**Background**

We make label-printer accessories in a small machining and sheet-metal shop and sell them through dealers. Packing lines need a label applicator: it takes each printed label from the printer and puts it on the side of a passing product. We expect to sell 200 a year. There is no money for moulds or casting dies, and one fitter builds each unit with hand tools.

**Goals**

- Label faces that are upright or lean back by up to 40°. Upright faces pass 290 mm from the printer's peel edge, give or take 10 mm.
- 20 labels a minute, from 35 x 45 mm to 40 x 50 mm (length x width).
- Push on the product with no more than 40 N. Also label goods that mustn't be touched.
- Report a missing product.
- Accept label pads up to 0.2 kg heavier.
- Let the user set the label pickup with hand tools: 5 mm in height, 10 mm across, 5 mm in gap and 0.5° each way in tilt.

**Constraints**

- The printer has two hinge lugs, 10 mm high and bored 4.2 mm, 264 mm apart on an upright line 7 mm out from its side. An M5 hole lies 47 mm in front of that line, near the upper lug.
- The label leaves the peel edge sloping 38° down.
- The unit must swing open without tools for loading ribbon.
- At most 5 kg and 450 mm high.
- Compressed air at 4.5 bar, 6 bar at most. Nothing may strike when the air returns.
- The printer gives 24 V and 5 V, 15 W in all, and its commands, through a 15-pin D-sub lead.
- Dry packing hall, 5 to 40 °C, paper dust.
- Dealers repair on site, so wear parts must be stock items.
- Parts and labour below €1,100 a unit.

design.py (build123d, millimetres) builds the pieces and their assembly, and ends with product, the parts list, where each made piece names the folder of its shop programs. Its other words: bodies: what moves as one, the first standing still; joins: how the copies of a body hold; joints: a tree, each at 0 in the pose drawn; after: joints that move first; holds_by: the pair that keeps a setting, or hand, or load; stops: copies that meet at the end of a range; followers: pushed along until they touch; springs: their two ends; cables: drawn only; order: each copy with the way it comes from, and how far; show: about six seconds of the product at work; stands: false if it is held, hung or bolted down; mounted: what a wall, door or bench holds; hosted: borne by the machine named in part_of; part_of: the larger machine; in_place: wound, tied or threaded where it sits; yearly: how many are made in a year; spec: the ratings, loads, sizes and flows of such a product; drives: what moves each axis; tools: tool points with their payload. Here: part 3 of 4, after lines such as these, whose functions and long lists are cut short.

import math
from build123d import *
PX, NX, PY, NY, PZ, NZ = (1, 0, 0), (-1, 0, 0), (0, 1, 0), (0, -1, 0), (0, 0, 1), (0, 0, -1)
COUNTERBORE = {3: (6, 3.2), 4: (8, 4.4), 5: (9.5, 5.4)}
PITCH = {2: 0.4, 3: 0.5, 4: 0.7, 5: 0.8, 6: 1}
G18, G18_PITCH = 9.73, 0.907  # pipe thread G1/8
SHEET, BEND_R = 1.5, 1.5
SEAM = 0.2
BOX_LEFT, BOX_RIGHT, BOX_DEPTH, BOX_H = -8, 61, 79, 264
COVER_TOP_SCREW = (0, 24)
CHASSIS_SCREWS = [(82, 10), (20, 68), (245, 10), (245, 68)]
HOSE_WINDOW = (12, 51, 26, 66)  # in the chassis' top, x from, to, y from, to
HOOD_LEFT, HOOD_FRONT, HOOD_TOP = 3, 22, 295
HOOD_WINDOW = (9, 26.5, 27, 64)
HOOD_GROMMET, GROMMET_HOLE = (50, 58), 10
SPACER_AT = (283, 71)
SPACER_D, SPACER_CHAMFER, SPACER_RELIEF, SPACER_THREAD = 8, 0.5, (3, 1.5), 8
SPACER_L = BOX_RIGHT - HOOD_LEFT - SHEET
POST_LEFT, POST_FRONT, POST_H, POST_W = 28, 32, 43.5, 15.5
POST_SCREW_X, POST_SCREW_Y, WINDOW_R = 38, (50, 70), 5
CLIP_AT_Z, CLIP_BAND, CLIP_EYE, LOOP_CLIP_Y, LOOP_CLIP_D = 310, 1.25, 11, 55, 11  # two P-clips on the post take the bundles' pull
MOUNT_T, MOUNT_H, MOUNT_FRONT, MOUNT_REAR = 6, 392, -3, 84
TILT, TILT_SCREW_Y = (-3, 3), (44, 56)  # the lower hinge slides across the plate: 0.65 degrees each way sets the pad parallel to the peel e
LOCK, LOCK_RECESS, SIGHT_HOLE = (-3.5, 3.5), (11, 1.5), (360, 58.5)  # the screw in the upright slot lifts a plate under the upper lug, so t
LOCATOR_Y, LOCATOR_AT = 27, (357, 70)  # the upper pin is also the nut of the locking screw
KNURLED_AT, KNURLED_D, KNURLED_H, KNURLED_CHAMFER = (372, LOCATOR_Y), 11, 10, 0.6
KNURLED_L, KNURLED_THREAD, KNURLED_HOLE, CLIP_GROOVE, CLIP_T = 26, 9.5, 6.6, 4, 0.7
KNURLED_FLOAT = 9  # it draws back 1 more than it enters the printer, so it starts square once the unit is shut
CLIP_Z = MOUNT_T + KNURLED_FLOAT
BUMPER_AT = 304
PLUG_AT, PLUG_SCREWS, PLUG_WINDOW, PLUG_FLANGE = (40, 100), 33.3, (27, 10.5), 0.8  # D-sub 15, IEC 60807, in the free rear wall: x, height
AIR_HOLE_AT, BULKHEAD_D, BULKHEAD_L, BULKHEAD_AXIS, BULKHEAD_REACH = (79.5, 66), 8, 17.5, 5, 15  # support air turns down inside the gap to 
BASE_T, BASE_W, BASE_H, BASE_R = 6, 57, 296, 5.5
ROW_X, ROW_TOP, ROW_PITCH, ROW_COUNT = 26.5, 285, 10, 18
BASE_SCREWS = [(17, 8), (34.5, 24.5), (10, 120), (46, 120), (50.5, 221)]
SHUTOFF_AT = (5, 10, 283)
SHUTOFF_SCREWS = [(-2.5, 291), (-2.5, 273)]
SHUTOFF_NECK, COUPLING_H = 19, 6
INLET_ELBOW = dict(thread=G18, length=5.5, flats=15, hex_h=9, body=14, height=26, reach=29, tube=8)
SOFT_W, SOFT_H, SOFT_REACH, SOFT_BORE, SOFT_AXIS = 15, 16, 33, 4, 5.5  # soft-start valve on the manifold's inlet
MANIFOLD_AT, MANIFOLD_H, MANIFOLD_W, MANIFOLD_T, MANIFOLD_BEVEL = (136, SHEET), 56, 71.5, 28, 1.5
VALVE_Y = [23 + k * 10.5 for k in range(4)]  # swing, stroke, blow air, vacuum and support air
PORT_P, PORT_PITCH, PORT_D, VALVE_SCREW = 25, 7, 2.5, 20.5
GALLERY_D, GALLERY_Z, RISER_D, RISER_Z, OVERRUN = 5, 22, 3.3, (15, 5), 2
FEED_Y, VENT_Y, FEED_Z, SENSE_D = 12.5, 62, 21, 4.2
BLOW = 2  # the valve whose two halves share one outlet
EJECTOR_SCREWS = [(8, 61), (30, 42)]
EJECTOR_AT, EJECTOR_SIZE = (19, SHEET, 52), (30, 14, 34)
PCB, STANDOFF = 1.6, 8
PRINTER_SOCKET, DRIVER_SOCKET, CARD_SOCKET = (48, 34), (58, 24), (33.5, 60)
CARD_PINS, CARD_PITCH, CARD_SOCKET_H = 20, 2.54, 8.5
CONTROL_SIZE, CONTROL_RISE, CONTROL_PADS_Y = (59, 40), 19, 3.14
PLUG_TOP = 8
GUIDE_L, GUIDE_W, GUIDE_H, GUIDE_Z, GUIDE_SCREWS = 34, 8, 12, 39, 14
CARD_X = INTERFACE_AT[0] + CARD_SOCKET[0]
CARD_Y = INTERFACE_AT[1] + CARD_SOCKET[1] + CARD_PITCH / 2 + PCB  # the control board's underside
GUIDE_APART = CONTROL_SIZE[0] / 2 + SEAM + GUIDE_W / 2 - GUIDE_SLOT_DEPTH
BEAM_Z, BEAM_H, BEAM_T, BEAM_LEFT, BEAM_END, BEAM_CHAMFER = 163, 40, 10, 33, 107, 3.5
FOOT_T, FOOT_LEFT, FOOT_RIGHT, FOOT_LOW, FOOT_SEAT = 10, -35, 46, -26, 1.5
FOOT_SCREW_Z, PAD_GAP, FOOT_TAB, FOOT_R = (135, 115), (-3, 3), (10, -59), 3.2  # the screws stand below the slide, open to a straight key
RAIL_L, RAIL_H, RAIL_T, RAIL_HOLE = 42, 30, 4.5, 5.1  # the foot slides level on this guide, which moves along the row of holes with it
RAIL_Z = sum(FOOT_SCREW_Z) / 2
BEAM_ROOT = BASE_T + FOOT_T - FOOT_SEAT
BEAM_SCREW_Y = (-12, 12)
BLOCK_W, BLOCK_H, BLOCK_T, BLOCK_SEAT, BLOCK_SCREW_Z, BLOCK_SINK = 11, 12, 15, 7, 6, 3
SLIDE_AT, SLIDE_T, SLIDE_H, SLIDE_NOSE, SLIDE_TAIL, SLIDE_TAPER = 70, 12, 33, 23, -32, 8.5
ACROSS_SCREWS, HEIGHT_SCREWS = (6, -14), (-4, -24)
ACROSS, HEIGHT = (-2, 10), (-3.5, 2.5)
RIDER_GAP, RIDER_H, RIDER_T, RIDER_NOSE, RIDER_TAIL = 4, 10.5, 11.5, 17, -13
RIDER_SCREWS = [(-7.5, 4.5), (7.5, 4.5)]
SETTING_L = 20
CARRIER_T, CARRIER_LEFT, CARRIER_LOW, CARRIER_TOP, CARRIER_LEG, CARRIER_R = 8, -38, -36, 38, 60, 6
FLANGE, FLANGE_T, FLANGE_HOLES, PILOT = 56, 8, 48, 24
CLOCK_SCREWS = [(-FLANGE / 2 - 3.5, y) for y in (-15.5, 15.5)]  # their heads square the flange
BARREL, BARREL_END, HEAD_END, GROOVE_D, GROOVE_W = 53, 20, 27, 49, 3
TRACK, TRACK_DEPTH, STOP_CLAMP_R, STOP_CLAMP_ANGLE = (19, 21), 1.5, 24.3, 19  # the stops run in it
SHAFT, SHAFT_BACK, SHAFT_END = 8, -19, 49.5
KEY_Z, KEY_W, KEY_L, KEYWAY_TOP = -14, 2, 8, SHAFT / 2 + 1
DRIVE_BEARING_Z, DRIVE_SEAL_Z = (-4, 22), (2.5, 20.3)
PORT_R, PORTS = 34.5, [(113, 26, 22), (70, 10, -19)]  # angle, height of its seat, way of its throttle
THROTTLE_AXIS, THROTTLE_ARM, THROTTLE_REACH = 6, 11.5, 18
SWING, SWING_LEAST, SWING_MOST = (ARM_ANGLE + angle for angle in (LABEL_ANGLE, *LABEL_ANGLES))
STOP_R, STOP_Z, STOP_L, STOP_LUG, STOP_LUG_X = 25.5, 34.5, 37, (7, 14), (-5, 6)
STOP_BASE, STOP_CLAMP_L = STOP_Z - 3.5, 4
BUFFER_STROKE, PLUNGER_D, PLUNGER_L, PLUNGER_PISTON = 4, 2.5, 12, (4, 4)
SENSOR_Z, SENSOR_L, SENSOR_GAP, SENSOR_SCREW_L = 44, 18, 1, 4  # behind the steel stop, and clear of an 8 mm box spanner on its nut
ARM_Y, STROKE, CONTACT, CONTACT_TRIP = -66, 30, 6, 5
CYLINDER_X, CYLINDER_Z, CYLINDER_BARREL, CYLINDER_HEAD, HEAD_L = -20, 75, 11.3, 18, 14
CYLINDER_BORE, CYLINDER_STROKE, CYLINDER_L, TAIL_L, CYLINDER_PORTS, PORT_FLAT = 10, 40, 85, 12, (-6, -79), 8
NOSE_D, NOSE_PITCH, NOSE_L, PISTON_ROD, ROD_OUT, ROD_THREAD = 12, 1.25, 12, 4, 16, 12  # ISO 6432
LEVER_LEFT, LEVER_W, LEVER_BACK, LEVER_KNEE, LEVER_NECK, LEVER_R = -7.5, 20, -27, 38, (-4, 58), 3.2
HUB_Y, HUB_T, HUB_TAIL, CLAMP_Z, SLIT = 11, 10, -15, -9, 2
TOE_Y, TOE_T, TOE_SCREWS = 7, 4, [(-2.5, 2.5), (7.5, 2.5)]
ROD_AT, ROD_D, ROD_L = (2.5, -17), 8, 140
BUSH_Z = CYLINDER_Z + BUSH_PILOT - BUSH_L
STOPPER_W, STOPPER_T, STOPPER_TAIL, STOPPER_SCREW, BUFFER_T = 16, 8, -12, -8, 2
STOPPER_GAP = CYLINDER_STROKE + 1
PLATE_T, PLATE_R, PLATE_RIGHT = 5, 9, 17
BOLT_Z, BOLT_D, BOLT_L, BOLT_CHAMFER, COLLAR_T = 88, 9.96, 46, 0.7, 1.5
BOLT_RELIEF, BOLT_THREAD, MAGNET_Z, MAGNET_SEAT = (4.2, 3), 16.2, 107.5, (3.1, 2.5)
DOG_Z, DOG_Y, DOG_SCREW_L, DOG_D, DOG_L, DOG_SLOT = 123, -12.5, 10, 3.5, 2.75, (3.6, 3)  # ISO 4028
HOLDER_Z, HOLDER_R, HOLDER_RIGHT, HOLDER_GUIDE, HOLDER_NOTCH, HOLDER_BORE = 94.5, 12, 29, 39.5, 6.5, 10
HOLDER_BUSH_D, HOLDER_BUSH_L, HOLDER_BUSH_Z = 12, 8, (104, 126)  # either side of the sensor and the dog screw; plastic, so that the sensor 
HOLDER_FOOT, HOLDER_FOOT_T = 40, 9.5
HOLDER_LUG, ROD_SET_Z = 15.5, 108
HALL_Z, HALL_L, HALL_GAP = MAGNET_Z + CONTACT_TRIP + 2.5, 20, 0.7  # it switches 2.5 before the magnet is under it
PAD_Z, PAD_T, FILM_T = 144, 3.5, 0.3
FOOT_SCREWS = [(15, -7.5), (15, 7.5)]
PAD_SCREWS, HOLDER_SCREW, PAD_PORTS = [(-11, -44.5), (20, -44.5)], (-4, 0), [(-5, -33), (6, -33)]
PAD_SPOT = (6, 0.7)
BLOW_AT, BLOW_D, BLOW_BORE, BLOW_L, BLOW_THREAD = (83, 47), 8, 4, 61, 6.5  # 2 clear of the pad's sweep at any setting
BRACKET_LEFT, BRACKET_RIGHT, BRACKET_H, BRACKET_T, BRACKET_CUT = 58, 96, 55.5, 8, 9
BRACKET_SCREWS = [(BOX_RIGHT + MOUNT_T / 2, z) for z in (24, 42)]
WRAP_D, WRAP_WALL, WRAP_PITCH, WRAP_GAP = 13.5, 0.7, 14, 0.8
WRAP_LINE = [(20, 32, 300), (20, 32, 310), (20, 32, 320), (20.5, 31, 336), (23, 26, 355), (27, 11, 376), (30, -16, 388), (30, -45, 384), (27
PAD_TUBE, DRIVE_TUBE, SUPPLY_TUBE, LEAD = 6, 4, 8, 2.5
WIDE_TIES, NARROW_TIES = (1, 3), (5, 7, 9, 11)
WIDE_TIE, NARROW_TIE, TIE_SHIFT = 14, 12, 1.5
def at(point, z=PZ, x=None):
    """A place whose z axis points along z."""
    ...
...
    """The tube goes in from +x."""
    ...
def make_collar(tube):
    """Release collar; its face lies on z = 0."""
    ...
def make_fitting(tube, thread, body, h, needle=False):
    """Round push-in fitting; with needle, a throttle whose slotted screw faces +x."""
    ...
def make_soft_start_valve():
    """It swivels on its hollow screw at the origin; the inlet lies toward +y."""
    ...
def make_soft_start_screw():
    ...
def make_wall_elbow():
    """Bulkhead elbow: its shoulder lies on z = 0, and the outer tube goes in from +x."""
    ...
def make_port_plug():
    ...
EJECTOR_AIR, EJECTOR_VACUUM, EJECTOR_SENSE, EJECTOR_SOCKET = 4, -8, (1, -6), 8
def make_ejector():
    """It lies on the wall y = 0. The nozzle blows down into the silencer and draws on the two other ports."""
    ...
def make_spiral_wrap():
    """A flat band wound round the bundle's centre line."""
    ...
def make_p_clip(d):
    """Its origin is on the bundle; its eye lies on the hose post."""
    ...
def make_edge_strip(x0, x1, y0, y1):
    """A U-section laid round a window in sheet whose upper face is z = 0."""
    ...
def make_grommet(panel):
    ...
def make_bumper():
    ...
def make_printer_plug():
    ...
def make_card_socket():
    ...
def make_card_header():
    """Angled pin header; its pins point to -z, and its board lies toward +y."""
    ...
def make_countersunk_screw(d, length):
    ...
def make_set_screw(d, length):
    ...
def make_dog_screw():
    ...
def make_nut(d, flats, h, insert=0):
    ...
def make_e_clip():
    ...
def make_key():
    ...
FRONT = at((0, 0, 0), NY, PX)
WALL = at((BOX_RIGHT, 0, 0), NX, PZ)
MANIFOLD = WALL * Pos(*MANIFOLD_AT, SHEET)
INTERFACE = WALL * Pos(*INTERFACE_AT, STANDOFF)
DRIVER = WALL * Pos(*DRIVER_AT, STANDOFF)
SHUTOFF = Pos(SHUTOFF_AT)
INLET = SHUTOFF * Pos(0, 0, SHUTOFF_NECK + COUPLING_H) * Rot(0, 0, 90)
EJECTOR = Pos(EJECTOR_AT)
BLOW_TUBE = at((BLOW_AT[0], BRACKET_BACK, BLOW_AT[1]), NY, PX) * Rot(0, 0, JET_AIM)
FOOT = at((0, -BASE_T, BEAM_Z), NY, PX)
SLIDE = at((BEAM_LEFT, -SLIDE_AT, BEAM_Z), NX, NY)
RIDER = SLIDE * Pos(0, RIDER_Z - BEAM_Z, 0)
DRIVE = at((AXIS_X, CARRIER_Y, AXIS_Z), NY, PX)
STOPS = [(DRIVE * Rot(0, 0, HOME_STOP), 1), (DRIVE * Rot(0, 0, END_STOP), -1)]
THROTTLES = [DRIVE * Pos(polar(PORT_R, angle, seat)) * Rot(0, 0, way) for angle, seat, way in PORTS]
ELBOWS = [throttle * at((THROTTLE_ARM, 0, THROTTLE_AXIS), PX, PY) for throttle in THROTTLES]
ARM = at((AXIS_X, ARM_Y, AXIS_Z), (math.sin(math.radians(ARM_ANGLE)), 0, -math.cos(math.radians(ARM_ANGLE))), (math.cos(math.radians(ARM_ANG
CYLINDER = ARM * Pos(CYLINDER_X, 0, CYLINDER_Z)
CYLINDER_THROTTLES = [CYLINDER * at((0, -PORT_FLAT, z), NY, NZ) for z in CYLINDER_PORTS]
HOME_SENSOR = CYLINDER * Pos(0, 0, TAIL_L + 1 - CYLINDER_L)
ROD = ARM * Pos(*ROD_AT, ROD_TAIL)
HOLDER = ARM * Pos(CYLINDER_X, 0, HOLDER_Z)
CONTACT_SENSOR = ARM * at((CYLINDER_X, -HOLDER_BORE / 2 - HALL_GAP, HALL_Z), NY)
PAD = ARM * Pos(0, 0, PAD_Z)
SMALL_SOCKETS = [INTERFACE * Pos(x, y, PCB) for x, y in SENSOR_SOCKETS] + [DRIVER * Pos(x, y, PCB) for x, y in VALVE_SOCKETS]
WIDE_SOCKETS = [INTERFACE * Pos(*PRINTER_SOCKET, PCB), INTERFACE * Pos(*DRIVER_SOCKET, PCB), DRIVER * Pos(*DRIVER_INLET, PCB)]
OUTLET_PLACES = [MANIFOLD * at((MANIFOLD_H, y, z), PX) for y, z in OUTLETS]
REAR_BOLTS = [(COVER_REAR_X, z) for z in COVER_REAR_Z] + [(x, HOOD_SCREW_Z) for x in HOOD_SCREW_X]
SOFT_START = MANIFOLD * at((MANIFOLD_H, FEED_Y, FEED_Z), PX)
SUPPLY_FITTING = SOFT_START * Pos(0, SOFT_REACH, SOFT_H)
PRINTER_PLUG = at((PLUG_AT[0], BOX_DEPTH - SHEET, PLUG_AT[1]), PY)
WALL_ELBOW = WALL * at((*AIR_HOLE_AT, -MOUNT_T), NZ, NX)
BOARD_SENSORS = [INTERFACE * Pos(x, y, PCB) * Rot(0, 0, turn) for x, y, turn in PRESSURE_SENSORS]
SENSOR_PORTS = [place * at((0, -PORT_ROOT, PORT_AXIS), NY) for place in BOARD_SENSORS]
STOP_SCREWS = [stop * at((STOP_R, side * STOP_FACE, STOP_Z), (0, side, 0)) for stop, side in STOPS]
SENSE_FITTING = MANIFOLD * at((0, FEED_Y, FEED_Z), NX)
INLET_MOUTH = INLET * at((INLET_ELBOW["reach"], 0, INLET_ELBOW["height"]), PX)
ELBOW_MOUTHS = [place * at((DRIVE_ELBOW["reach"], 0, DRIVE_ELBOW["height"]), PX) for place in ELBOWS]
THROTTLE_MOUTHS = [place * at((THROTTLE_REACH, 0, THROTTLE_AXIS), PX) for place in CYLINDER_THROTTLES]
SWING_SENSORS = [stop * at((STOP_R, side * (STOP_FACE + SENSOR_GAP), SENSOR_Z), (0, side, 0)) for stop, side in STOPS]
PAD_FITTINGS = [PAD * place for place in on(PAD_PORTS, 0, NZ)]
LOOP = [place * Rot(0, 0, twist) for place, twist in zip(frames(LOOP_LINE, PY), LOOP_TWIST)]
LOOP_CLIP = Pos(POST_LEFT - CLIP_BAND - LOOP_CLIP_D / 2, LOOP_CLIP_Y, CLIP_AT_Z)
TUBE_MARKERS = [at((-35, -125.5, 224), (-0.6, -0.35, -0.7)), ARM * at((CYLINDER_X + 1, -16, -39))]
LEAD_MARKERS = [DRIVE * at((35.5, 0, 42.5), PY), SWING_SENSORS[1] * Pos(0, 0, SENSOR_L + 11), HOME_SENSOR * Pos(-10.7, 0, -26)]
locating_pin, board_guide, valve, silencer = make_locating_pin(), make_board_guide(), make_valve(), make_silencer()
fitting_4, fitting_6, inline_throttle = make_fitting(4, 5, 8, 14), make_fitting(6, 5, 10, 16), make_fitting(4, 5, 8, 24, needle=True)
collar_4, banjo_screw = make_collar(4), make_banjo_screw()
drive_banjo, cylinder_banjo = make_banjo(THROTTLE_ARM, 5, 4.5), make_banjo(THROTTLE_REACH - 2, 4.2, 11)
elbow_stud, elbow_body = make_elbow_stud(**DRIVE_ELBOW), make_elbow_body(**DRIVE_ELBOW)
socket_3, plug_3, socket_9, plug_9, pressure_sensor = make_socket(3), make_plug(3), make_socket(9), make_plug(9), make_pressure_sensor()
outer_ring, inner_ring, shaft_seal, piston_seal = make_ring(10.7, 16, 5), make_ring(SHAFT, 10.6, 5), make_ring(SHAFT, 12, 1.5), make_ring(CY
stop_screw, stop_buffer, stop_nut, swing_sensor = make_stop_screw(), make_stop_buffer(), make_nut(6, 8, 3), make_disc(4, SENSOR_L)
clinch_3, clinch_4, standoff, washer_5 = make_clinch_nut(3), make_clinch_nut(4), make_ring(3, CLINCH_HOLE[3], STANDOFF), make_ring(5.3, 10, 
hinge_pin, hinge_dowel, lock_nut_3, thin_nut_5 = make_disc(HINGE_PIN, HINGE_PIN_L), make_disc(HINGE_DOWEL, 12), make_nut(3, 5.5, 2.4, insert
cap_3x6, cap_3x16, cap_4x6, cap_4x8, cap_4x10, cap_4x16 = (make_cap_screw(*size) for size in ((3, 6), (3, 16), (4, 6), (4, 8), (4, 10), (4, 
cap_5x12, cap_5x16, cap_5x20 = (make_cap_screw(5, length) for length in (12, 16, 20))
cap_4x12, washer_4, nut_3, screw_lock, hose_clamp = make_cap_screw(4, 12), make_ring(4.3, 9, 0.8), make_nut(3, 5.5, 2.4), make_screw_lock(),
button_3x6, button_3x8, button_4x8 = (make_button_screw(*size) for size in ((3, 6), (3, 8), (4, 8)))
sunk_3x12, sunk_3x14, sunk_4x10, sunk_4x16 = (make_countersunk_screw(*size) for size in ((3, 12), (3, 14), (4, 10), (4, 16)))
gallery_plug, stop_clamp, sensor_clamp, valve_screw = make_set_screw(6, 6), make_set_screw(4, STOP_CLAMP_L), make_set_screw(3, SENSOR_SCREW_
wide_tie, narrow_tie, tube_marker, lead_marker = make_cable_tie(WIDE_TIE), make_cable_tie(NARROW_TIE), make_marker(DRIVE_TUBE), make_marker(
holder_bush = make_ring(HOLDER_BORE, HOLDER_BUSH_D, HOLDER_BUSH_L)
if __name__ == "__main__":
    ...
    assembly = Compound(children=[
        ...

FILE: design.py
        WALL * Pos(*KNURLED_AT, 0) * make_knurled_screw(),  # Knurled screw-1
        WALL * Pos(*KNURLED_AT, -CLIP_Z - CLIP_T) * Rot(0, 0, -90) * make_e_clip(),  # Knurled screw clip-1
        WALL * at((BUMPER_AT, MOUNT_FRONT, -MOUNT_T / 2), NY) * make_bumper(),  # Bumper-1
        PRINTER_PLUG * make_printer_plug(),  # Printer plug-1
        *[at((x, BOX_DEPTH - SHEET + PLUG_FLANGE, z), PY) * screw_lock for x, z in PLUG_BOLTS],  # Plug screw
        *[at((x, BOX_DEPTH - 2 * SHEET, z), NY) * nut_3 for x, z in PLUG_BOLTS],  # Plug nut
        WALL * make_chassis(),  # Chassis-1
        *[WALL * place * standoff for place in on(STANDOFFS, 0)],  # Standoff
        *[at((x, SHEET, z), PY) * clinch_4 for x, z in BASE_SCREWS],  # Base plate nut
        *[at((x, BOX_DEPTH - 2 * SHEET, z), NY) * clinch_3 for x, z in REAR_BOLTS],  # Rear nut
        at((*COVER_TOP_SCREW, BOX_H - 2 * SHEET), NZ) * clinch_3,  # Top nut-1
        *[WALL * place * cap_4x6 for place in on(CHASSIS_SCREWS, SHEET)],  # Chassis screw
        INTERFACE * make_interface_board(),  # Interface board-1
        DRIVER * make_valve_board(),  # Valve board-1
        *[WALL * place * button_3x6 for place in on(STANDOFFS, STANDOFF + PCB)],  # Board screw
        *[place * socket_3 for place in SMALL_SOCKETS],  # Socket 3-way
        *[place * plug_3 for place in SMALL_SOCKETS],  # Plug 3-way
        *[place * socket_9 for place in WIDE_SOCKETS],  # Socket 9-way
        *[place * plug_9 for place in WIDE_SOCKETS],  # Plug 9-way
        BOARD_SENSORS[0] * pressure_sensor,  # Pressure sensor-1
        BOARD_SENSORS[1] * pressure_sensor,  # Vacuum sensor-1
        *[place * Pos(0, 0, SEAM) * hose_clamp for place in SENSOR_PORTS],  # Hose clamp
        INTERFACE * Pos(*CARD_SOCKET, PCB) * make_card_socket(),  # Card socket-1
        INTERFACE * Pos(*CARD_SOCKET, PCB + CARD_SOCKET_H) * make_card_header(),  # Card header-1
        WALL * at((CARD_X - CONTROL_SIZE[0] / 2, CARD_Y, CONTROL_RISE), NY) * make_control_board(),  # Control board-1
        *[WALL * at((CARD_X + side * GUIDE_APART, BOX_DEPTH - 2 * SHEET, GUIDE_Z), NY, (0, 0, side)) * board_guide for side in (-1, 1)],  # Board guide
        *[WALL * at((x, BOX_DEPTH - SHEET, z), PY) * button_3x8 for x, z in GUIDE_BOLTS],  # Guide screw
        MANIFOLD * make_manifold(),  # Manifold-1
        *[WALL * place * cap_4x16 for place in on(MANIFOLD_BOLTS, -MOUNT_T, NZ)],  # Manifold screw
        *[MANIFOLD * at((PORT_P + k * PORT_PITCH, y, GALLERY_Z), way) * Pos(0, 0, -SEAM) * gallery_plug for k, y, way in ((0, 0, NY), (-2, MANIFOLD_W, PY), (2, MANIFOLD_W, PY))],  # Gallery plug
        *[MANIFOLD * Pos(PORT_P, y, MANIFOLD_T) * valve for y in VALVE_Y[:BLOW]],  # Cylinder valve
        *[MANIFOLD * Pos(PORT_P, y, MANIFOLD_T) * valve for y in VALVE_Y[BLOW:]],  # Pad valve
        *[MANIFOLD * Pos(PORT_P + side * VALVE_SCREW, y, MANIFOLD_T + 16) * valve_screw for y in VALVE_Y for side in (-1, 1)],  # Valve screw
        *[place * fitting_4 for place in OUTLET_PLACES[:4]],  # Manifold fitting
        SENSE_FITTING * fitting_4,  # Sense fitting-1
        OUTLET_PLACES[4] * fitting_6,  # Blow air fitting-1
        *[place * inline_throttle for place in OUTLET_PLACES[5:]],  # Air throttle
        SOFT_START * make_soft_start_valve(),  # Soft-start valve-1
        SOFT_START * make_soft_start_screw(),  # Soft-start screw-1
        SUPPLY_FITTING * make_fitting(8, G18, 13, 18),  # Supply fitting-1
        MANIFOLD * at((0, VENT_Y, FEED_Z), NX) * silencer,  # Silencer-1
        EJECTOR * make_ejector(),  # Ejector-1
        EJECTOR * at((EJECTOR_AIR, EJECTOR_SIZE[1] / 2 + 1, -EJECTOR_SIZE[2] / 2), NZ) * silencer,  # Silencer-2
        *[FRONT * place * button_3x8 for place in on(EJECTOR_SCREWS, 0)],  # Ejector screw
        at((BOX_LEFT, 0, 0), PX) * make_cover(),  # Cover-1
        at((HOOD_LEFT, HOOD_FRONT, HOOD_TOP), NZ, PY) * make_hood(),  # Hood-1
        WALL * Pos(*SPACER_AT, 0) * make_hood_spacer(),  # Hood spacer-1
        WALL * Pos(*SPACER_AT, SPACER_L + SHEET) * button_4x8,  # Hood screw-1
        *[at((x, BOX_DEPTH, z), PY) * button_3x6 for x, z in REAR_BOLTS],  # Rear screw
        Pos(*COVER_TOP_SCREW, BOX_H) * button_3x6,  # Top screw-1
        at((POST_LEFT, POST_FRONT, HOOD_TOP), PX) * make_hose_post(),  # Hose post-1
        *[place * clinch_3 for place in [Pos(POST_SCREW_X, y, HOOD_TOP + SHEET) for y in POST_SCREW_Y] + [at((POST_LEFT + SHEET, y, z), PX) for y, z in CLIP_BOLTS]],  # Post nut
        *[at((POST_SCREW_X, y, HOOD_TOP - SHEET), NZ) * button_3x6 for y in POST_SCREW_Y],  # Post screw
        Pos(*HOOD_GROMMET, HOOD_TOP) * make_grommet(SHEET),  # Hood grommet-1
        WALL_ELBOW * make_wall_elbow(),  # Wall elbow-1
        WALL * Pos(*AIR_HOLE_AT, SHEET) * make_nut(BULKHEAD_D, 11, 3),  # Wall elbow nut-1
        FRONT * make_base_plate(),  # Base plate-1
        *[FRONT * place * sunk_4x10 for place in on(BASE_SCREWS, BASE_T)],  # Base plate screw
        *[FRONT * place * sunk_4x16 for place in on(TIE_BOLTS, BASE_T)],  # Tie screw
        SHUTOFF * make_shutoff_body(),  # Shut-off valve-1
        SHUTOFF * make_shutoff_knob(),  # Shut-off knob-1
        *[FRONT * place * sunk_3x12 for place in on(SHUTOFF_SCREWS, BASE_T)],  # Shut-off screw
        SHUTOFF * Pos(0, 0, SHUTOFF_NECK) * make_coupling(),  # Coupling-1
        INLET * make_elbow_stud(**INLET_ELBOW),  # Inlet elbow stud-1
        INLET * make_elbow_body(**INLET_ELBOW),  # Inlet elbow-1
        INLET_MOUTH * make_collar(SUPPLY_TUBE),  # Inlet elbow collar-1
        at((BRACKET_LEFT, BRACKET_BACK, 0), NY, PX) * make_blow_tube_bracket(),  # Blow tube bracket-1
        *[FRONT * place * cap_3x16 for place in on(BRACKET_SCREWS, -MOUNT_FRONT)],  # Bracket screw
        BLOW_TUBE * make_blow_tube(),  # Blow tube-1
        BLOW_TUBE * Pos(0, 0, BLOW_L) * make_set_screw(5, 5),  # Blow tube plug-1
        BLOW_TUBE * at((0, 0, 0), NZ) * fitting_4,  # Blow tube fitting-1
        Pos(BLOW_AT[0], BRACKET_BACK - BRACKET_T / 2, BLOW_AT[1] + BLOW_D / 2 + 4) * make_set_screw(3, 4),  # Blow tube set screw-1
        FRONT * Pos(ROW_X, RAIL_Z, BASE_T) * make_foot_guide(),  # Foot guide-1
        FRONT * Pos(ROW_X, RAIL_Z, BASE_T + RAIL_T) * make_countersunk_screw(5, 10),  # Foot guide screw-1
        FOOT * make_beam_foot(),  # Beam foot-1
        *[FOOT * Pos(ROW_X, z - BEAM_Z, FOOT_T) * washer_5 for z in FOOT_SCREW_Z],  # Foot washer
        *[FOOT * Pos(ROW_X, z - BEAM_Z, FOOT_T + 1) * cap_5x16 for z in FOOT_SCREW_Z],  # Foot screw
        FOOT * Pos(FOOT_LEFT, BLOCK_SEAT, 0) * make_end_block(),  # End block-1
        FOOT * at((FOOT_LEFT + BLOCK_W / 2, BLOCK_SEAT + BLOCK_H - BLOCK_SINK, BLOCK_SCREW_Z), PY) * cap_4x16,  # End block screw-1
        at((BEAM_LEFT + BEAM_T, -BEAM_ROOT, BEAM_Z), NX, NY) * make_crossbeam(),  # Crossbeam-1
        *[FOOT * at((BEAM_LEFT + BEAM_T / 2, y, COUNTERBORE[5][1]), NZ) * cap_5x16 for y in BEAM_SCREW_Y],  # Beam screw
        SLIDE * make_slide(),  # Slide-1
        *[SLIDE * at((x, 0, -BEAM_T), NZ) * washer_5 for x in ACROSS_SCREWS],  # Across washer
        *[SLIDE * at((x, 0, -BEAM_T - 1), NZ) * cap_5x20 for x in ACROSS_SCREWS],  # Across screw
        *[SLIDE * Pos(x, 0, SLIDE_T + CARRIER_T) * washer_5 for x in HEIGHT_SCREWS],  # Height washer
        *[SLIDE * Pos(x, 0, SLIDE_T + CARRIER_T + 1) * cap_5x20 for x in HEIGHT_SCREWS],  # Height screw
        RIDER * make_rider(),  # Rider-1
        *[RIDER * place * cap_3x16 for place in on(RIDER_SCREWS, SLIDE_T - RIDER_T + COUNTERBORE[3][1], NZ)],  # Rider screw
        RIDER * at((0, SETTING_L - RIDER_GAP, SLIDE_T / 2), PY) * cap_5x20,  # Setting screw-1
        RIDER * at((0, RIDER_H, SLIDE_T / 2), PY) * thin_nut_5,  # Setting nut-1
        DRIVE * make_carrier(),  # Carrier-1
        *[DRIVE * place * cap_4x10 for place in on(FLANGE_BOLTS, COUNTERBORE[4][1] - CARRIER_T, NZ)],  # Drive screw
        *[DRIVE * place * cap_4x8 for place in on(CLOCK_SCREWS, 0)],  # Squaring screw
        DRIVE * make_vane_housing(),  # Vane housing-1
        DRIVE * make_vane_head(),  # Vane head-1
        *[DRIVE * Pos(0, 0, z) * outer_ring for z in DRIVE_BEARING_Z],  # Drive bearing outer ring
        *[DRIVE * Pos(0, 0, z) * inner_ring for z in DRIVE_BEARING_Z],  # Drive bearing inner ring
        *[DRIVE * Pos(0, 0, z) * shaft_seal for z in DRIVE_SEAL_Z],  # Shaft seal
        DRIVE * make_vane_shaft(),  # Vane shaft-1
        DRIVE * make_vane_seal(),  # Vane seal-1
        DRIVE * make_stop_lever(),  # Stop lever-1
        DRIVE * at(polar(SHAFT / 2 - 1.2, KEY_ANGLE, KEY_Z), polar(1, KEY_ANGLE), PZ) * make_key(),  # Key-1
        DRIVE * at(polar(PORT_R + 5.5, PORTS[0][0], LUG_TOP), polar(1, PORTS[0][0]), PZ) * make_port_plug(),  # Port plug-1
        STOPS[0][0] * make_home_stop_holder(),  # Home stop holder-1
        STOPS[1][0] * make_end_stop_holder(),  # End stop holder-1
        *[place * stop_screw for place in STOP_SCREWS],  # Stop screw
        *[place * Pos(0, 0, -out) * stop_buffer for place, out in zip(STOP_SCREWS, (0, BUFFER_STROKE))],  # Stop buffer
        *[stop * at((STOP_R, side * STOP_LUG[1], STOP_Z), (0, side, 0)) * stop_nut for stop, side in STOPS],  # Stop lock nut
        *[stop * Pos(polar(STOP_CLAMP_R, -side * STOP_CLAMP_ANGLE, HEAD_END + STOP_CLAMP_L)) * stop_clamp for stop, side in STOPS],  # Stop clamp screw
        *[place * swing_sensor for place in SWING_SENSORS],  # Swing sensor
        *[stop * sensor_screw(side) * sensor_clamp for stop, side in STOPS],  # Sensor screw
        DRIVE * make_drive_cap(),  # Drive cap-1
        *[place * drive_banjo for place in THROTTLES],  # Swing throttle
        *[place * banjo_screw for place in THROTTLES],  # Swing throttle screw
        *[place * elbow_stud for place in ELBOWS],  # Elbow stud
        *[place * elbow_body for place in ELBOWS],  # Elbow
        *[place * collar_4 for place in ELBOW_MOUTHS],  # Elbow collar
        ARM * make_swing_lever(),  # Swing lever-1
        ARM * at((LEVER_LEFT, HUB_Y + HUB_T / 2, CLAMP_Z), NX) * cap_4x16,  # Hub screw-1
        ARM * Pos(*ROD_AT, BUSH_Z) * make_ball_bush(),  # Ball bush-1
        ARM * Pos(0, 0, CYLINDER_Z) * make_cylinder_plate(),  # Cylinder plate-1

        *[ARM * place * sunk_3x14 for place in on(TOE_SCREWS, CYLINDER_Z + PLATE_T)],  # Plate screw
        *[ARM * place * lock_nut_3 for place in on(TOE_SCREWS, CYLINDER_Z - TOE_T, NZ)],  # Plate nut
        CYLINDER * make_cylinder_body(),  # Cylinder-1
        CYLINDER * make_cylinder_rod(),  # Piston rod-1
        *[CYLINDER * Pos(0, 0, z) * piston_seal for z in PISTON_SEALS],  # Piston seal
        CYLINDER * Pos(0, 0, PLATE_T) * make_nut(NOSE_D, 17, 6),  # Cylinder nut-1
        *[place * cylinder_banjo for place in CYLINDER_THROTTLES],  # Stroke throttle
        *[place * banjo_screw for place in CYLINDER_THROTTLES],  # Stroke throttle screw
        *[place * collar_4 for place in THROTTLE_MOUTHS],  # Stroke throttle collar
        HOME_SENSOR * make_barrel_sensor(),  # Home sensor-1
        ARM * Pos(CYLINDER_X, 0, BOLT_Z) * make_adapter_bolt(),  # Adapter bolt-1
        ARM * at((CYLINDER_X, MAGNET_SEAT[1] - BOLT_D / 2, MAGNET_Z), NY) * make_disc(3, 2),  # Magnet-1
        ARM * Pos(CYLINDER_X, 0, BOLT_Z + COLLAR_T) * make_contact_spring(),  # Contact spring-1
        HOLDER * make_pad_holder(),  # Pad holder-1
        *[ARM * Pos(CYLINDER_X, 0, z) * holder_bush for z in HOLDER_BUSH_Z],  # Holder bush
        ARM * at((CYLINDER_X, DOG_Y, DOG_Z), NY) * make_dog_screw(),  # Dog screw-1
        CONTACT_SENSOR * make_disc(5, HALL_L),  # Contact sensor-1
        ARM * at((CYLINDER_X, -HOLDER_R, HALL_Z), NY) * thin_nut_5,  # Sensor nut-1
        ROD * make_guide_rod(),  # Guide rod-1
        ARM * at((ROD_AT[0], ROD_AT[1] - ROD_D / 2 - 5, ROD_SET_Z), NY) * make_set_screw(4, 5),  # Guide rod set screw-1
        ROD * make_stroke_stop(),  # Stroke stop-1
        ROD * at((STOPPER_W / 2, STOPPER_SCREW, STOPPER_T / 2), PX) * cap_3x16,  # Stroke stop screw-1
        ROD * Pos(0, 0, STOPPER_T) * make_ring(ROD_D, STOPPER_W - 2, BUFFER_T),  # Stroke buffer-1
        ROD * at((0, 0, 0), NZ) * make_ring(4.3, 12, 1),  # Rod end washer-1
        ROD * at((0, 0, -1), NZ) * button_4x8,  # Rod end screw-1
        PAD * make_pad_top_plate(),  # Pad top plate-1
        PAD * Pos(*HOLDER_SCREW, PAD_T) * sunk_4x10,  # Holder screw-1
        PAD * Pos(0, 0, PAD_T) * make_suction_plate(),  # Suction plate-1
        PAD * Pos(0, 0, 2 * PAD_T) * make_sliding_film(),  # Sliding film-1
        *[PAD * place * cap_3x16 for place in on(FOOT_SCREWS, -HOLDER_FOOT_T, NZ)],  # Pad foot screw
        *[PAD * place * cap_3x6 for place in on(PAD_SCREWS, PAD_SPOT[1], NZ)],  # Pad screw
        *[place * fitting_6 for place in PAD_FITTINGS],  # Pad fitting
        Pos(WRAP_LINE[0]) * make_spiral_wrap(),  # Spiral wrap-1
        Pos(*WRAP_LINE[0][:2], CLIP_AT_Z) * make_p_clip(WRAP_D),  # Wrap clip-1
        LOOP_CLIP * make_p_clip(LOOP_CLIP_D),  # Loop clip-1
        *[at((POST_LEFT - 2 * CLIP_BAND, y, z), NX) * button_3x6 for y, z in CLIP_BOLTS],  # Clip screw
        Pos(0, 0, BOX_H - SHEET) * make_edge_strip(*HOSE_WINDOW),  # Chassis edge strip-1
        Pos(0, 0, HOOD_TOP) * make_edge_strip(*HOOD_WINDOW),  # Hood edge strip-1
        *[LOOP[k] * Pos(0, -TIE_SHIFT, 0) * Rot(0, 0, 90) * wide_tie for k in WIDE_TIES],  # Bundle tie
        *[LOOP[k] * Rot(0, 0, 200) * narrow_tie for k in NARROW_TIES],  # Loop tie
        *[place * tube_marker for place in TUBE_MARKERS],  # Tube marker
        *[place * lead_marker for place in LEAD_MARKERS],  # Lead marker
    ])


# The product


def copies(name, *numbers):
    """Copies 1 to n of a piece, or those from the first number to the second."""
    first, last = numbers if len(numbers) == 2 else (1, *numbers)
    return [f"{name}-{k}" for k in range(first, last + 1)]


def each(k, *names):
    return [f"{name}-{k}" for name in names]


def made(name, material, finish, **more):
    return {name: {"folder": name.lower().replace(" ", "_"), "material": material, "finish": finish, **more}}


def unit(bought, finish, material, grams, *threads, **more):
    return {"bought": bought, "finish": finish, "material": material, "grams": grams, **({"threads": list(threads)} if threads else {}), **more}


def thread(male, d, place, length, pitch=None):
    """A thread that runs down from a place."""
    return {"male": male, "d": d, "pitch": pitch or (G18_PITCH if d == G18 else PITCH[d]), "from": point(place), "to": point(place * Pos(0, 0, -length))}


def point(place):
    return [round(v, 2) for v in place.position]


def way(place, sign=1):
    return [round(sign * v, 4) for v in place.z_axis.direction]


def leaves(body, place, z=0):
    return [[body, point(place * Pos(0, 0, z)), way(place)]]


def enters(body, place, z=0):
    return [[body, point(place * Pos(0, 0, z)), way(place, -1)]]


def via(body, *points, base=Location()):
    return [[body, point(base * Pos(p))] for p in points]


def strand(body, places, x, y):
    """One line of a bundle."""
    return [[body, point(place * Pos(x, y, 0)), way(place)] for place in places]


def cable(d, finish, *legs):
    return {"d": d, "finish": finish, "through": [p for leg in legs for p in leg]}


def put(names, direction=None, travel=30):
    step = {"put": [names] if isinstance(names, str) else names}
    return {**step, "from": list(direction), "travel": travel} if direction else step


def group(name, steps, direction, travel):
    return [{"group": name, "steps": steps}, put("@" + name, direction, travel)]


ALUMINIUM, STAINLESS, BAR_STAINLESS = "aluminium 6061-T6", "stainless steel 304", "stainless steel 303"
MILLED = ["Mounting plate", "Hinge block", "Tilt block", "Base plate", "Manifold", "Blow tube bracket", "Foot guide", "Beam foot", "End block", "Crossbeam", "Slide", "Rider", "Carrier",
          "Swing lever", "Cylinder plate", "Stroke stop", "Pad holder", "Pad top plate", "Suction plate"]
STANDARD = {
    "ISO4762 M3x6": ["Pad screw"], "ISO4762 M3x16": ["Bracket screw", "Rider screw", "Stroke stop screw", "Pad foot screw"],
    "ISO4762 M4x6": ["Chassis screw"], "ISO4762 M4x8": ["Squaring screw"], "ISO4762 M4x10": ["Drive screw"], "ISO4762 M4x12": ["Tilt screw"], "ISO4762 M4x16": ["Manifold screw", "End block screw", "Hub screw"],
    "ISO4762 M5x12": ["Locking screw"], "ISO4762 M5x16": ["Foot screw", "Beam screw"], "ISO4762 M5x20": ["Across screw", "Height screw", "Setting screw"],
    "ISO7380 M3x6": ["Board screw", "Rear screw", "Top screw", "Post screw", "Clip screw"], "ISO7380 M3x8": ["Guide screw", "Ejector screw"], "ISO7380 M4x8": ["Hood screw", "Rod end screw"],
    "ISO10642 M3x12": ["Hinge screw", "Shut-off screw"], "ISO10642 M3x14": ["Plate screw"], "ISO10642 M4x10": ["Base plate screw", "Holder screw"], "ISO10642 M4x16": ["Tie screw"],
    "ISO10642 M5x10": ["Foot guide screw"], "ISO10642 M5x12": ["Locating pin screw"], "ISO7045 M2x20": ["Valve screw"],
    "ISO4026 M3x4": ["Blow tube set screw"], "ISO4026 M4x5": ["Guide rod set screw"], "ISO4026 M5x5": ["Blow tube plug"], "ISO4026 M6x6": ["Gallery plug"],
    "ISO7089 M4": ["Tilt washer"], "ISO7089 M5": ["Locking washer", "Foot washer", "Across washer", "Height washer"], "ISO4032 M3": ["Plug nut"], "ISO10511 M3": ["Plate nut"], "ISO4035 M5": ["Setting nut", "Sensor nut"],
    "ISO2338 3x12": ["Hinge dowel"], "ISO2338 4x35": ["Hinge pin"], "MAGNET 3x2": ["Magnet"], "DIN6799 4": ["Knurled screw clip"],
    "CLINCH M3": ["Rear nut", "Top nut"], "CLINCH M4": ["Base plate nut"], "STANDOFF M3x8": ["Standoff"],
}
VANE_DRIVE = "pneumatic vane rotary drive, 44 mm chamber, 8 mm keyed shaft, two movable stops, double-acting, 1.0 N m at 4.5 bar"
AIR_CYLINDER = "round air cylinder 10 x 40, double-acting, plain rear cap, magnetic piston, 47 N at 6 bar"
HAND_VALVE = "manual 3/2 shut-off valve, G1/8 to 8 mm push-in"
ABSORBER = "hydraulic shock absorber M6 x 0.5 with fixed stop, self-adjusting, 4 mm stroke, 0.6 J a stroke"
SOFT_VALVE = "soft-start valve G1/8 on a hollow screw, opens fully at half the supply pressure, vents backward"
SWING_THROTTLE, STROKE_THROTTLE = "one-way exhaust throttle M5 to M5", "one-way exhaust throttle M5 to 4 mm push-in"
BIG_ELBOW, SMALL_ELBOW = "push-in elbow G1/8 to 8 mm", "push-in elbow M5 to 4 mm"
NICKEL, BRASS, BLACK, BLUE, WHITE, RUBBER = "nickel", "brass C360", "black plastic", "#4a94dc plastic", "white plastic", "black rubber"
SEAT = at((0, 0, 0))
M5_STUD = thread(True, 5, SEAT, 3.5)
ALONG, TAILWARD, SIDE = way(ARM), way(ARM, -1), way(ARM * at((0, 0, 0), PX))
OTHER_SIDE = [-v for v in SIDE]
CLEAR_TUBE, GREY_LEAD = "#e4e8e6 plastic", "#c4c8c0 plastic"


def stop_threads(side):
    return [thread(False, 6, at((STOP_R, side * STOP_LUG[1], STOP_Z), (0, side, 0)), STOP_LUG[1] - STOP_LUG[0], 0.5), thread(False, 3, sensor_screw(side), SENSOR_SCREW_L),
            thread(False, 4, at(polar(STOP_CLAMP_R, -side * STOP_CLAMP_ANGLE, STOP_BASE)), STOP_BASE - HEAD_END - 0.1)]


def stop_kit(k, holder):
    return [holder] + each(k, "Stop screw", "Stop lock nut", "Stop clamp screw", "Sensor screw")


def rise(k, y):
    """A sensor lead from its plug, up past the valves."""
    _, plug_y, plug_z = point(SMALL_SOCKETS[k])
    return leaves("frame", SMALL_SOCKETS[k], PLUG_TOP) + via("frame", (23, plug_y, plug_z + 7), (6, y, 68), (2.8, y, 100), (2.8, y, 125), (2.8, y, 190), (9, y, 235))


def label_cycle(swing):
    """The pad stands on the product while the piston runs on and trips the contact sensor."""
    moves = [({"swing": swing}, 0.9), ({"stroke": STROKE}, 0.25), ({"stroke": STROKE + CONTACT_TRIP, "contact": CONTACT_TRIP}, 0.15),
             ({"stroke": STROKE, "contact": 0}, 0.1), ({"stroke": 0}, 0.25), ({"swing": 0}, 0.9)]
    return [{"move": move, "seconds": seconds} for move, seconds in moves]


product = {
    "name": "Pneumatic swing label applicator",
    "yearly": 200,
    "pieces": {
        **{name: entry for piece in MILLED for name, entry in made(piece, ALUMINIUM, "anodised aluminium").items()},
        **made("Mounting plate", ALUMINIUM, "anodised aluminium", threads=[thread(False, 4, at((*SPACER_AT, 0)), MOUNT_T)]),
        **made("Hood spacer", ALUMINIUM, "aluminium", threads=[thread(True, 4, at((0, 0, -SPACER_RELIEF[1])), MOUNT_T - SPACER_RELIEF[1])]),
        **made("Locating pin", BAR_STAINLESS, "stainless steel"),
        **made("Knurled screw", BAR_STAINLESS, "stainless steel"),
        **made("Adapter bolt", BAR_STAINLESS, "stainless steel"),
        **made("Blow tube", STAINLESS, "stainless steel"),
        **made("Chassis", "galvanised steel DX51D", "zinc steel"),
        **made("Cover", STAINLESS, "dark brushed stainless steel"),
        **made("Hood", STAINLESS, "dark brushed stainless steel"),
        **made("Hose post", STAINLESS, "dark brushed stainless steel"),
        **made("Locking plate", STAINLESS, "stainless steel"),
        **made("Board guide", "acetal (POM)", WHITE),
        **made("Sliding film", "PET", "#e4e8e6 plastic"),  # cut from clear adhesive film
        **made("Contact spring", "spring steel", "blackened steel"),
        **made("Interface board", "FR4", "green plastic"),
        **made("Control board", "FR4", "green plastic"),
        **made("Valve board", "FR4", "green plastic"),
        **{name: {"bought": size, "finish": "stainless steel"} for size, names in STANDARD.items() for name in names},
        "Vane housing": unit(VANE_DRIVE, "anodised aluminium", ALUMINIUM, 105, *[thread(False, 4, place, FLANGE_T) for place in on(FLANGE_BOLTS, FLANGE_T)], *[thread(False, 5, at(polar(PORT_R, angle, seat)), 5) for angle, seat, _ in PORTS],
                             thread(False, 5, at(polar(PORT_R + 5.5, PORTS[0][0], LUG_TOP), polar(1, PORTS[0][0]), PZ), 3.5)),
        "Vane head": unit(VANE_DRIVE, "anodised aluminium", ALUMINIUM, 27),
        "Drive bearing outer ring": unit(VANE_DRIVE, "steel", "bearing steel 100Cr6", 2.5),
        "Drive bearing inner ring": unit(VANE_DRIVE, "steel", "bearing steel 100Cr6", 1.5),
        "Shaft seal": unit(VANE_DRIVE, RUBBER, "rubber NBR", 0.1),
        "Vane shaft": unit(VANE_DRIVE, "stainless steel", STAINLESS, 33),
        "Vane seal": unit(VANE_DRIVE, RUBBER, "rubber NBR", 0.1),
        "Stop lever": unit(VANE_DRIVE, "blackened steel", "sintered steel", 23),
        "Key": unit(VANE_DRIVE, "steel", "steel C45", 0.2),
        "Port plug": unit(VANE_DRIVE, NICKEL, BRASS, 2.4, thread(True, 5, SEAT, 3)),
        "Drive cap": unit("snap-on cap for the vane drive", BLACK, "PA6", 9),
        "Home stop holder": unit(VANE_DRIVE, "zinc steel", "zinc", 22, *stop_threads(1)),
        "End stop holder": unit(VANE_DRIVE, "zinc steel", "zinc", 22, *stop_threads(-1)),
        "Stop screw": unit(ABSORBER, "stainless steel", STAINLESS, 6.5, thread(True, 6, Pos(0, 0, STOP_L), STOP_L, 0.5)),
        "Stop buffer": unit(ABSORBER, "steel", "hardened shaft steel", 0.7),
        "Stop lock nut": unit("lock nut M6 x 0.5, 8 mm across flats", "stainless steel", STAINLESS, 0.6, thread(False, 6, Pos(0, 0, 3), 3, 0.5)),
        "Stop clamp screw": unit(VANE_DRIVE, "blackened steel", "alloy steel 42CrMo4", 0.3, thread(True, 4, SEAT, STOP_CLAMP_L)),
        "Sensor screw": unit("set screw M3 x 4 with nylon tip", "blackened steel", STAINLESS, 0.2, thread(True, 3, SEAT, SENSOR_SCREW_L)),
        "Swing sensor": unit("inductive proximity sensor, plain barrel 4 x 18, range 2 mm, 24 V, NPN open collector, 10 mA", "blackened steel", STAINLESS, 2),
        "Swing throttle": unit(SWING_THROTTLE, NICKEL, "zinc", 4, thread(False, 5, at((THROTTLE_ARM, 0, THROTTLE_AXIS), PX), 4.5)),
        "Swing throttle screw": unit(SWING_THROTTLE, NICKEL, BRASS, 3, M5_STUD),
        "Elbow stud": unit(SMALL_ELBOW, NICKEL, BRASS, 2.5, M5_STUD),
        "Elbow": unit(SMALL_ELBOW, BLACK, "PBT-GF30", 1.5),
        "Elbow collar": unit(SMALL_ELBOW, BLUE, "acetal (POM)", 0.2),
        "Cylinder": unit(AIR_CYLINDER, "aluminium", ALUMINIUM, 33, thread(True, NOSE_D, Pos(0, 0, NOSE_L), NOSE_L, NOSE_PITCH), *[thread(False, 5, at((0, -PORT_FLAT, z), NY), 3.8) for z in CYLINDER_PORTS]),
        "Piston rod": unit(AIR_CYLINDER, "stainless steel", STAINLESS, 13, thread(True, PISTON_ROD, Pos(0, 0, ROD_OUT + ROD_THREAD), ROD_THREAD)),
        "Piston seal": unit(AIR_CYLINDER, RUBBER, "rubber NBR", 0.1),
        "Cylinder nut": unit("cylinder mounting nut M12 x 1.25", "dark zinc steel", "mild steel S235", 6, thread(False, NOSE_D, Pos(0, 0, 6), 6, NOSE_PITCH)),
        "Stroke throttle": unit(STROKE_THROTTLE, BLACK, "PBT-GF30", 1.5),
        "Stroke throttle screw": unit(STROKE_THROTTLE, NICKEL, BRASS, 3, M5_STUD),
        "Stroke throttle collar": unit(STROKE_THROTTLE, BLUE, "acetal (POM)", 0.2),
        "Home sensor": unit("Hall cylinder sensor with barrel clip, 24 V, NPN open collector, 10 mA", BLACK, "PA6", 3),
        "Contact sensor": unit("threaded Hall sensor M5 x 20, 15 mT, 24 V, NPN open collector, 10 mA", NICKEL, BRASS, 2.5, thread(True, 5, Pos(0, 0, HALL_L), HALL_L)),
        "Dog screw": unit("dog-point set screw ISO 4028 M5 x 10, with locking patch", "blackened steel", "alloy steel 42CrMo4", 1.2, thread(True, 5, SEAT, DOG_SCREW_L - DOG_L)),
        "Guide rod": unit("hardened shaft 8 h6 x 140, one end tapped M4", "steel", "hardened shaft steel", 54, thread(False, 4, at((0, 0, 0), NZ), 9)),
        "Ball bush": unit("linear ball bush 8 x 15 x 45, long, 431 N", "steel", "bearing steel 100Cr6", 31),
        "Holder bush": unit("dry-running plastic plain bush 10 x 12 x 8", BLACK, "PA6", 0.4),
        "Stroke buffer": unit("buffer washer 8 x 14 x 2", RUBBER, "rubber NBR", 0.3),
        "Rod end washer": unit("large washer ISO 7093 M4", "zinc steel", "mild steel S235", 0.8),
        "Shut-off valve": unit(HAND_VALVE, BLACK, "PBT-GF30", 22, thread(False, G18, Pos(0, 0, SHUTOFF_NECK), 7), *[thread(False, 3, at((x - SHUTOFF_AT[0], -SHUTOFF_AT[1], z - SHUTOFF_AT[2]), NY), 8) for x, z in SHUTOFF_SCREWS]),
        "Shut-off knob": unit(HAND_VALVE, BLUE, "acetal (POM)", 5),
        "Coupling": unit("extension G1/8 male to female", NICKEL, BRASS, 9, thread(True, G18, SEAT, 6), thread(False, G18, Pos(0, 0, COUPLING_H), 5.6)),
        "Inlet elbow stud": unit(BIG_ELBOW, NICKEL, BRASS, 14, thread(True, G18, SEAT, INLET_ELBOW["length"])),
        "Inlet elbow": unit(BIG_ELBOW, BLACK, "PBT-GF30", 6),
        "Inlet elbow collar": unit(BIG_ELBOW, BLUE, "acetal (POM)", 0.5),
        "Cylinder valve": unit("5/2 solenoid valve, 10 mm sub-base, two coils 24 V 1 W", "#c8c8c4 plastic", "PBT-GF30", 55),
        "Pad valve": unit("double 2/2 solenoid valve, 10 mm sub-base, two coils 24 V 1 W", "#c8c8c4 plastic", "PBT-GF30", 55),
        "Manifold fitting": unit("round mini push-in fitting M5 to 4 mm", NICKEL, BRASS, 3.5, M5_STUD),
        "Sense fitting": unit("round mini push-in fitting M5 to 4 mm, with 0.3 mm orifice", NICKEL, BRASS, 3.5, M5_STUD),
        "Wall elbow": unit("push-in bulkhead elbow 4 mm, M8 x 0.75", NICKEL, BRASS, 14, thread(True, BULKHEAD_D, SEAT, BULKHEAD_L, 0.75)),
        "Wall elbow nut": unit("bulkhead nut M8 x 0.75, 11 mm across flats", NICKEL, BRASS, 1.3, thread(False, BULKHEAD_D, Pos(0, 0, 3), 3, 0.75)),
        "Soft-start valve": unit(SOFT_VALVE, "anodised aluminium", ALUMINIUM, 24, thread(False, G18, Pos(0, SOFT_REACH, SOFT_H), 6.5)),
        "Soft-start screw": unit(SOFT_VALVE, NICKEL, BRASS, 16, thread(True, G18, SEAT, 5.5)),
        "Blow tube fitting": unit("round mini push-in fitting M5 to 4 mm", NICKEL, BRASS, 3.5, M5_STUD),
        "Blow air fitting": unit("round mini push-in fitting M5 to 6 mm", NICKEL, BRASS, 5, M5_STUD),
        "Pad fitting": unit("round mini push-in fitting M5 to 6 mm", NICKEL, BRASS, 5, M5_STUD),
        "Air throttle": unit("swivelling needle throttle M5 to 4 mm push-in, side screw", NICKEL, BRASS, 8, M5_STUD),
        "Supply fitting": unit("round mini push-in fitting G1/8 to 8 mm", NICKEL, BRASS, 12, thread(True, G18, SEAT, 5.5)),
        "Silencer": unit("sintered silencer G1/8", "bronze", "sintered bronze", 8, thread(True, G18, SEAT, 4)),
        "Ejector": unit("vacuum ejector, 0.7 mm nozzle, -0.6 bar at 4.5 bar", BLACK, "acetal (POM)", 24, thread(False, G18, at((EJECTOR_AIR, EJECTOR_SIZE[1] / 2 + 1, -EJECTOR_SIZE[2] / 2), NZ), 5),
                        *[thread(False, 3, at((x - EJECTOR_AT[0], 0, z - EJECTOR_AT[2]), NY), 7.5) for x, z in EJECTOR_SCREWS]),
        "Printer plug": unit("D-sub 15 panel plug, 3 A a pin", NICKEL, "steel DC01", 9),
        "Plug screw": unit("D-sub screw lock, 4-40 UNC inside, M3 stud", NICKEL, BRASS, 0.9, thread(True, 3, SEAT, 6)),
        "Socket 3-way": unit("board socket PH, 3-way, 2 A", WHITE, "PA6", 0.2),
        "Plug 3-way": unit("crimp plug PH, 3-way, 2 A", WHITE, "PA6", 0.2),
        "Socket 9-way": unit("board socket PH, 9-way, 2 A", WHITE, "PA6", 0.5),
        "Plug 9-way": unit("crimp plug PH, 9-way, 2 A", WHITE, "PA6", 0.5),
        "Card socket": unit("socket strip 1 x 20, 2.54 mm", BLACK, "PBT-GF30", 1.5),
        "Card header": unit("angled pin strip 1 x 20, 2.54 mm", BLACK, "PBT-GF30", 1),
        "Pressure sensor": unit("board pressure sensor 40PC150G, 0 to 10 bar, 5 V, analogue output", BLACK, "PPS-GF40", 2),
        "Vacuum sensor": unit("board vacuum sensor 40PC015V, 0 to -1 bar, 5 V, analogue output", BLACK, "PPS-GF40", 2),
        "Hose clamp": unit("ear clamp for 4 mm tube", "stainless steel", STAINLESS, 0.3),
        "Post nut": {"bought": "CLINCH M3", "finish": "stainless steel", "material": "stainless steel 420"},  # the hardened kind, for stainless sheet to 88 HRB
        "Hood grommet": unit("rubber grommet 7 x 10 x 1.5", RUBBER, "rubber EPDM", 0.5),
        "Bumper": unit("self-adhesive rubber bumper 18 x 5 x 2", RUBBER, "rubber EPDM", 0.2),
        "Spiral wrap": unit("spiral wrap 12 mm", WHITE, "LDPE", 9, flexible=True),
        "Wrap clip": unit("nylon P-clip 13.5 mm, 8 wide, M3", WHITE, "PA6", 0.8),
        "Loop clip": unit("nylon P-clip 11 mm, 8 wide, M3", WHITE, "PA6", 0.7),
        "Chassis edge strip": unit("grommet strip for 1.5 mm sheet, 150 long", "#c8ccc8 plastic", "TPE", 0.7),
        "Hood edge strip": unit("grommet strip for 1.5 mm sheet, 100 long", "#c8ccc8 plastic", "TPE", 0.5),
        "Bundle tie": unit("cable tie 2.5 x 100, on 14 mm", WHITE, "PA6", 0.3),
        "Loop tie": unit("cable tie 2.5 x 100, on 12 mm", WHITE, "PA6", 0.3),
        "Tube marker": unit("marker sleeve 4 mm", "#d8443c plastic", "PVC", 0.1),
        "Lead marker": unit("marker sleeve 2.5 mm", "#e8dc30 plastic", "PVC", 0.1),
    },
    "bodies": {
        "frame": ["Mounting plate-1"],
        "knob": ["Shut-off knob-1"],
        "lower hinge": ["Tilt block-1", "Hinge pin-2"],
        "knurled screw": each(1, "Knurled screw", "Knurled screw clip"),
        "locking plate": each(1, "Locking plate", "Locking screw", "Locking washer", "Locating pin"),
        "beam": each(1, "Beam foot", "Crossbeam", "End block", "End block screw") + copies("Beam screw", 2),
        "slide": ["Slide-1"] + [name for k in (1, 2) for name in each(k, "Across screw", "Across washer", "Height screw", "Height washer")],
        "setting screw": ["Setting screw-1"],
        "carrier": each(1, "Carrier", "Rider", "Setting nut", "Vane housing", "Vane head", "Port plug", "Drive cap", "Swing sensor", "Tube marker", "Lead marker") + stop_kit(1, "Home stop holder-1") + copies("Drive screw", 4)
        + [name for k in (1, 2) for name in each(k, "Rider screw", "Squaring screw", "Drive bearing outer ring", "Shaft seal", "Swing throttle", "Swing throttle screw", "Elbow stud", "Elbow", "Elbow collar")],
        "end stop": stop_kit(2, "End stop holder-1") + each(2, "Swing sensor", "Lead marker"),
        "home plunger": ["Stop buffer-1"],
        "end plunger": ["Stop buffer-2"],
        "arm": each(1, "Vane shaft", "Vane seal", "Stop lever", "Key", "Swing lever", "Hub screw", "Ball bush", "Cylinder plate", "Cylinder", "Cylinder nut", "Home sensor") + ["Tube marker-2", "Lead marker-3"]
        + [name for k in (1, 2) for name in each(k, "Drive bearing inner ring", "Plate screw", "Plate nut", "Stroke throttle", "Stroke throttle screw", "Stroke throttle collar")],
        "piston": each(1, "Piston rod", "Adapter bolt", "Magnet", "Contact spring") + copies("Piston seal", 2),
        "pad": each(1, "Pad holder", "Dog screw", "Contact sensor", "Sensor nut", "Guide rod", "Guide rod set screw", "Rod end washer", "Rod end screw", "Pad top plate", "Holder screw", "Suction plate", "Sliding film")
        + [name for k in (1, 2) for name in each(k, "Holder bush", "Pad foot screw", "Pad screw", "Pad fitting")],
        "stroke stop": each(1, "Stroke stop", "Stroke stop screw", "Stroke buffer"),
    },
    # Gallery plugs and the blow tube's plug go in with thread sealant. Threadlocker holds the piston rod in the adapter bolt,
    # and every screw on the arm and pad that has no lock nut or patch. Fittings, throttles and valves seal on the rings and gaskets
    "joins": [
        *[[pin, seat, "press"] for pin, seat in (("Hinge pin-1", "Hinge block-1"), ("Hinge dowel-1", "Hinge block-1"), ("Hinge pin-2", "Tilt block-1"))],
        *[[name, "Chassis-1", "press"] for name in copies("Standoff", 8) + copies("Base plate nut", 5) + copies("Rear nut", 4) + ["Top nut-1"]],
        *[[name, "Hose post-1", "press"] for name in copies("Post nut", 4)],
        *[[name, "Interface board-1", "solder"] for name in copies("Socket 3-way", 4) + copies("Socket 9-way", 2) + each(1, "Pressure sensor", "Vacuum sensor", "Card socket")],
        *[[name, "Valve board-1", "solder"] for name in copies("Socket 3-way", 5, 8) + ["Socket 9-way-3"]],
        ["Card header-1", "Control board-1", "solder"],
        ["Card header-1", "Card socket-1", "press"],
        *[[f"Plug {ways}-way-{k}", f"Socket {ways}-way-{k}", "press"] for ways, count in ((3, 8), (9, 3)) for k in range(1, count + 1)],
        *[[f"Hose clamp-{k}", sensor, "clamp"] for k, sensor in enumerate(each(1, "Pressure sensor", "Vacuum sensor"), 1)],  # each squeezes its tube behind the barb
        ["Knurled screw clip-1", "Knurled screw-1", "snap"],
        ["Bumper-1", "Mounting plate-1", "glue"],
        ["Wrap clip-1", "Spiral wrap-1", "clamp"],
        *[[ring, seat, "press"] for ring, seat in (("Drive bearing outer ring-1", "Vane housing-1"), ("Drive bearing outer ring-2", "Vane head-1"), ("Vane head-1", "Vane housing-1"))],
        *[[name, "Vane shaft-1", "press"] for name in copies("Drive bearing inner ring", 2) + ["Stop lever-1"]],
        ["Drive cap-1", "Vane housing-1", "snap"],
        ["Swing lever-1", "Vane shaft-1", "clamp"],
        ["Home sensor-1", "Cylinder-1", "snap"],
        *[[name, "Pad holder-1", "press"] for name in copies("Holder bush", 2)],
        ["Magnet-1", "Adapter bolt-1", "glue"],
        ["Sliding film-1", "Suction plate-1", "glue"],
        ["Stroke buffer-1", "Stroke stop-1", "glue"],
    ],
    "joints": [
        {"name": "shut-off", "type": "hinge", "on": "frame", "moves": "knob", "at": point(SHUTOFF), "axis": PX, "range": [0, 90], "holds_by": ["Shut-off knob-1", "Shut-off valve-1"]},
        {"name": "tilt", "type": "slide", "on": "frame", "moves": "lower hinge", "at": point(WALL * Pos(*TILT_BOLTS[0], -MOUNT_T)), "axis": PY, "range": TILT, "holds_by": ["Tilt block-1", "Mounting plate-1"]},
        {"name": "hinge lock", "type": "slide", "on": "frame", "moves": "locking plate", "at": point(WALL * Pos(LOCATOR_AT[0], LOCATOR_Y, -MOUNT_T)), "axis": PZ, "range": LOCK, "holds_by": ["Locking plate-1", "Mounting plate-1"]},
        # Its nut is the tapped hole in the printer's side
        {"name": "fixing", "type": "screw", "on": "frame", "moves": "knurled screw", "at": point(WALL * Pos(*KNURLED_AT, 0)), "axis": NX, "pitch": PITCH[5], "range": [0, KNURLED_FLOAT * 360 / PITCH[5]], "hosted": True},
        # The coarse height is set by moving the foot and its guide along the row of holes.
        {"name": "pad gap", "type": "slide", "on": "frame", "moves": "beam", "at": point(FOOT), "axis": PX, "range": PAD_GAP, "holds_by": ["Beam foot-1", "Base plate-1"]},
        {"name": "across", "type": "slide", "on": "beam", "moves": "slide", "at": point(SLIDE), "axis": NY, "range": ACROSS, "holds_by": ["Slide-1", "Crossbeam-1"]},
        {"name": "height", "type": "slide", "on": "slide", "moves": "carrier", "at": point(SLIDE * Pos(0, 0, SLIDE_T)), "axis": PZ, "range": HEIGHT, "holds_by": ["Carrier-1", "Slide-1"]},
        {"name": "setting", "type": "screw", "on": "carrier", "moves": "setting screw", "at": point(RIDER * Pos(0, 0, SLIDE_T / 2)), "axis": NZ, "pitch": PITCH[5], "range": [end * 360 / PITCH[5] for end in HEIGHT]},
        {"name": "swing angle", "type": "hinge", "on": "carrier", "moves": "end stop", "at": point(DRIVE), "axis": NY, "range": [SWING - SWING_MOST, SWING - SWING_LEAST], "holds_by": ["Stop clamp screw-2", "Vane housing-1"]},
        {"name": "swing", "type": "hinge", "on": "carrier", "moves": "arm", "at": point(DRIVE), "axis": PY, "range": [0, SWING_MOST], "after": {"swing angle": SWING - SWING_MOST}},
        {"name": "home absorber", "type": "slide", "on": "carrier", "moves": "home plunger", "at": point(STOP_SCREWS[0]), "axis": way(STOP_SCREWS[0], -1), "range": [0, BUFFER_STROKE]},
        {"name": "end absorber", "type": "slide", "on": "end stop", "moves": "end plunger", "at": point(STOP_SCREWS[1]), "axis": way(STOP_SCREWS[1], -1), "range": [-BUFFER_STROKE, 0]},
        # The controller starts the stroke only once the swing's end sensor reports, and raises a fault if no contact follows within a second
        {"name": "stroke", "type": "slide", "on": "arm", "moves": "piston", "at": point(CYLINDER), "axis": ALONG, "range": [0, CYLINDER_STROKE], "after": {"swing": SWING}},
        {"name": "contact", "type": "slide", "on": "piston", "moves": "pad", "at": point(HOLDER), "axis": TAILWARD, "range": [0, CONTACT]},
        {"name": "stroke length", "type": "slide", "on": "pad", "moves": "stroke stop", "at": point(ROD), "axis": ALONG, "range": [0, STOPPER_GAP], "holds_by": ["Stroke stop-1", "Guide rod-1"]},
    ],
    "followers": [
        {"joint": "height", "between": ["Setting screw-1", "Slide-1"], "toward": -1},
        *[{"joint": joint, "between": [f"Stop buffer-{k}", "Stop lever-1"], "toward": 1} for k, joint in enumerate(("home absorber", "end absorber"), 1)],
    ],
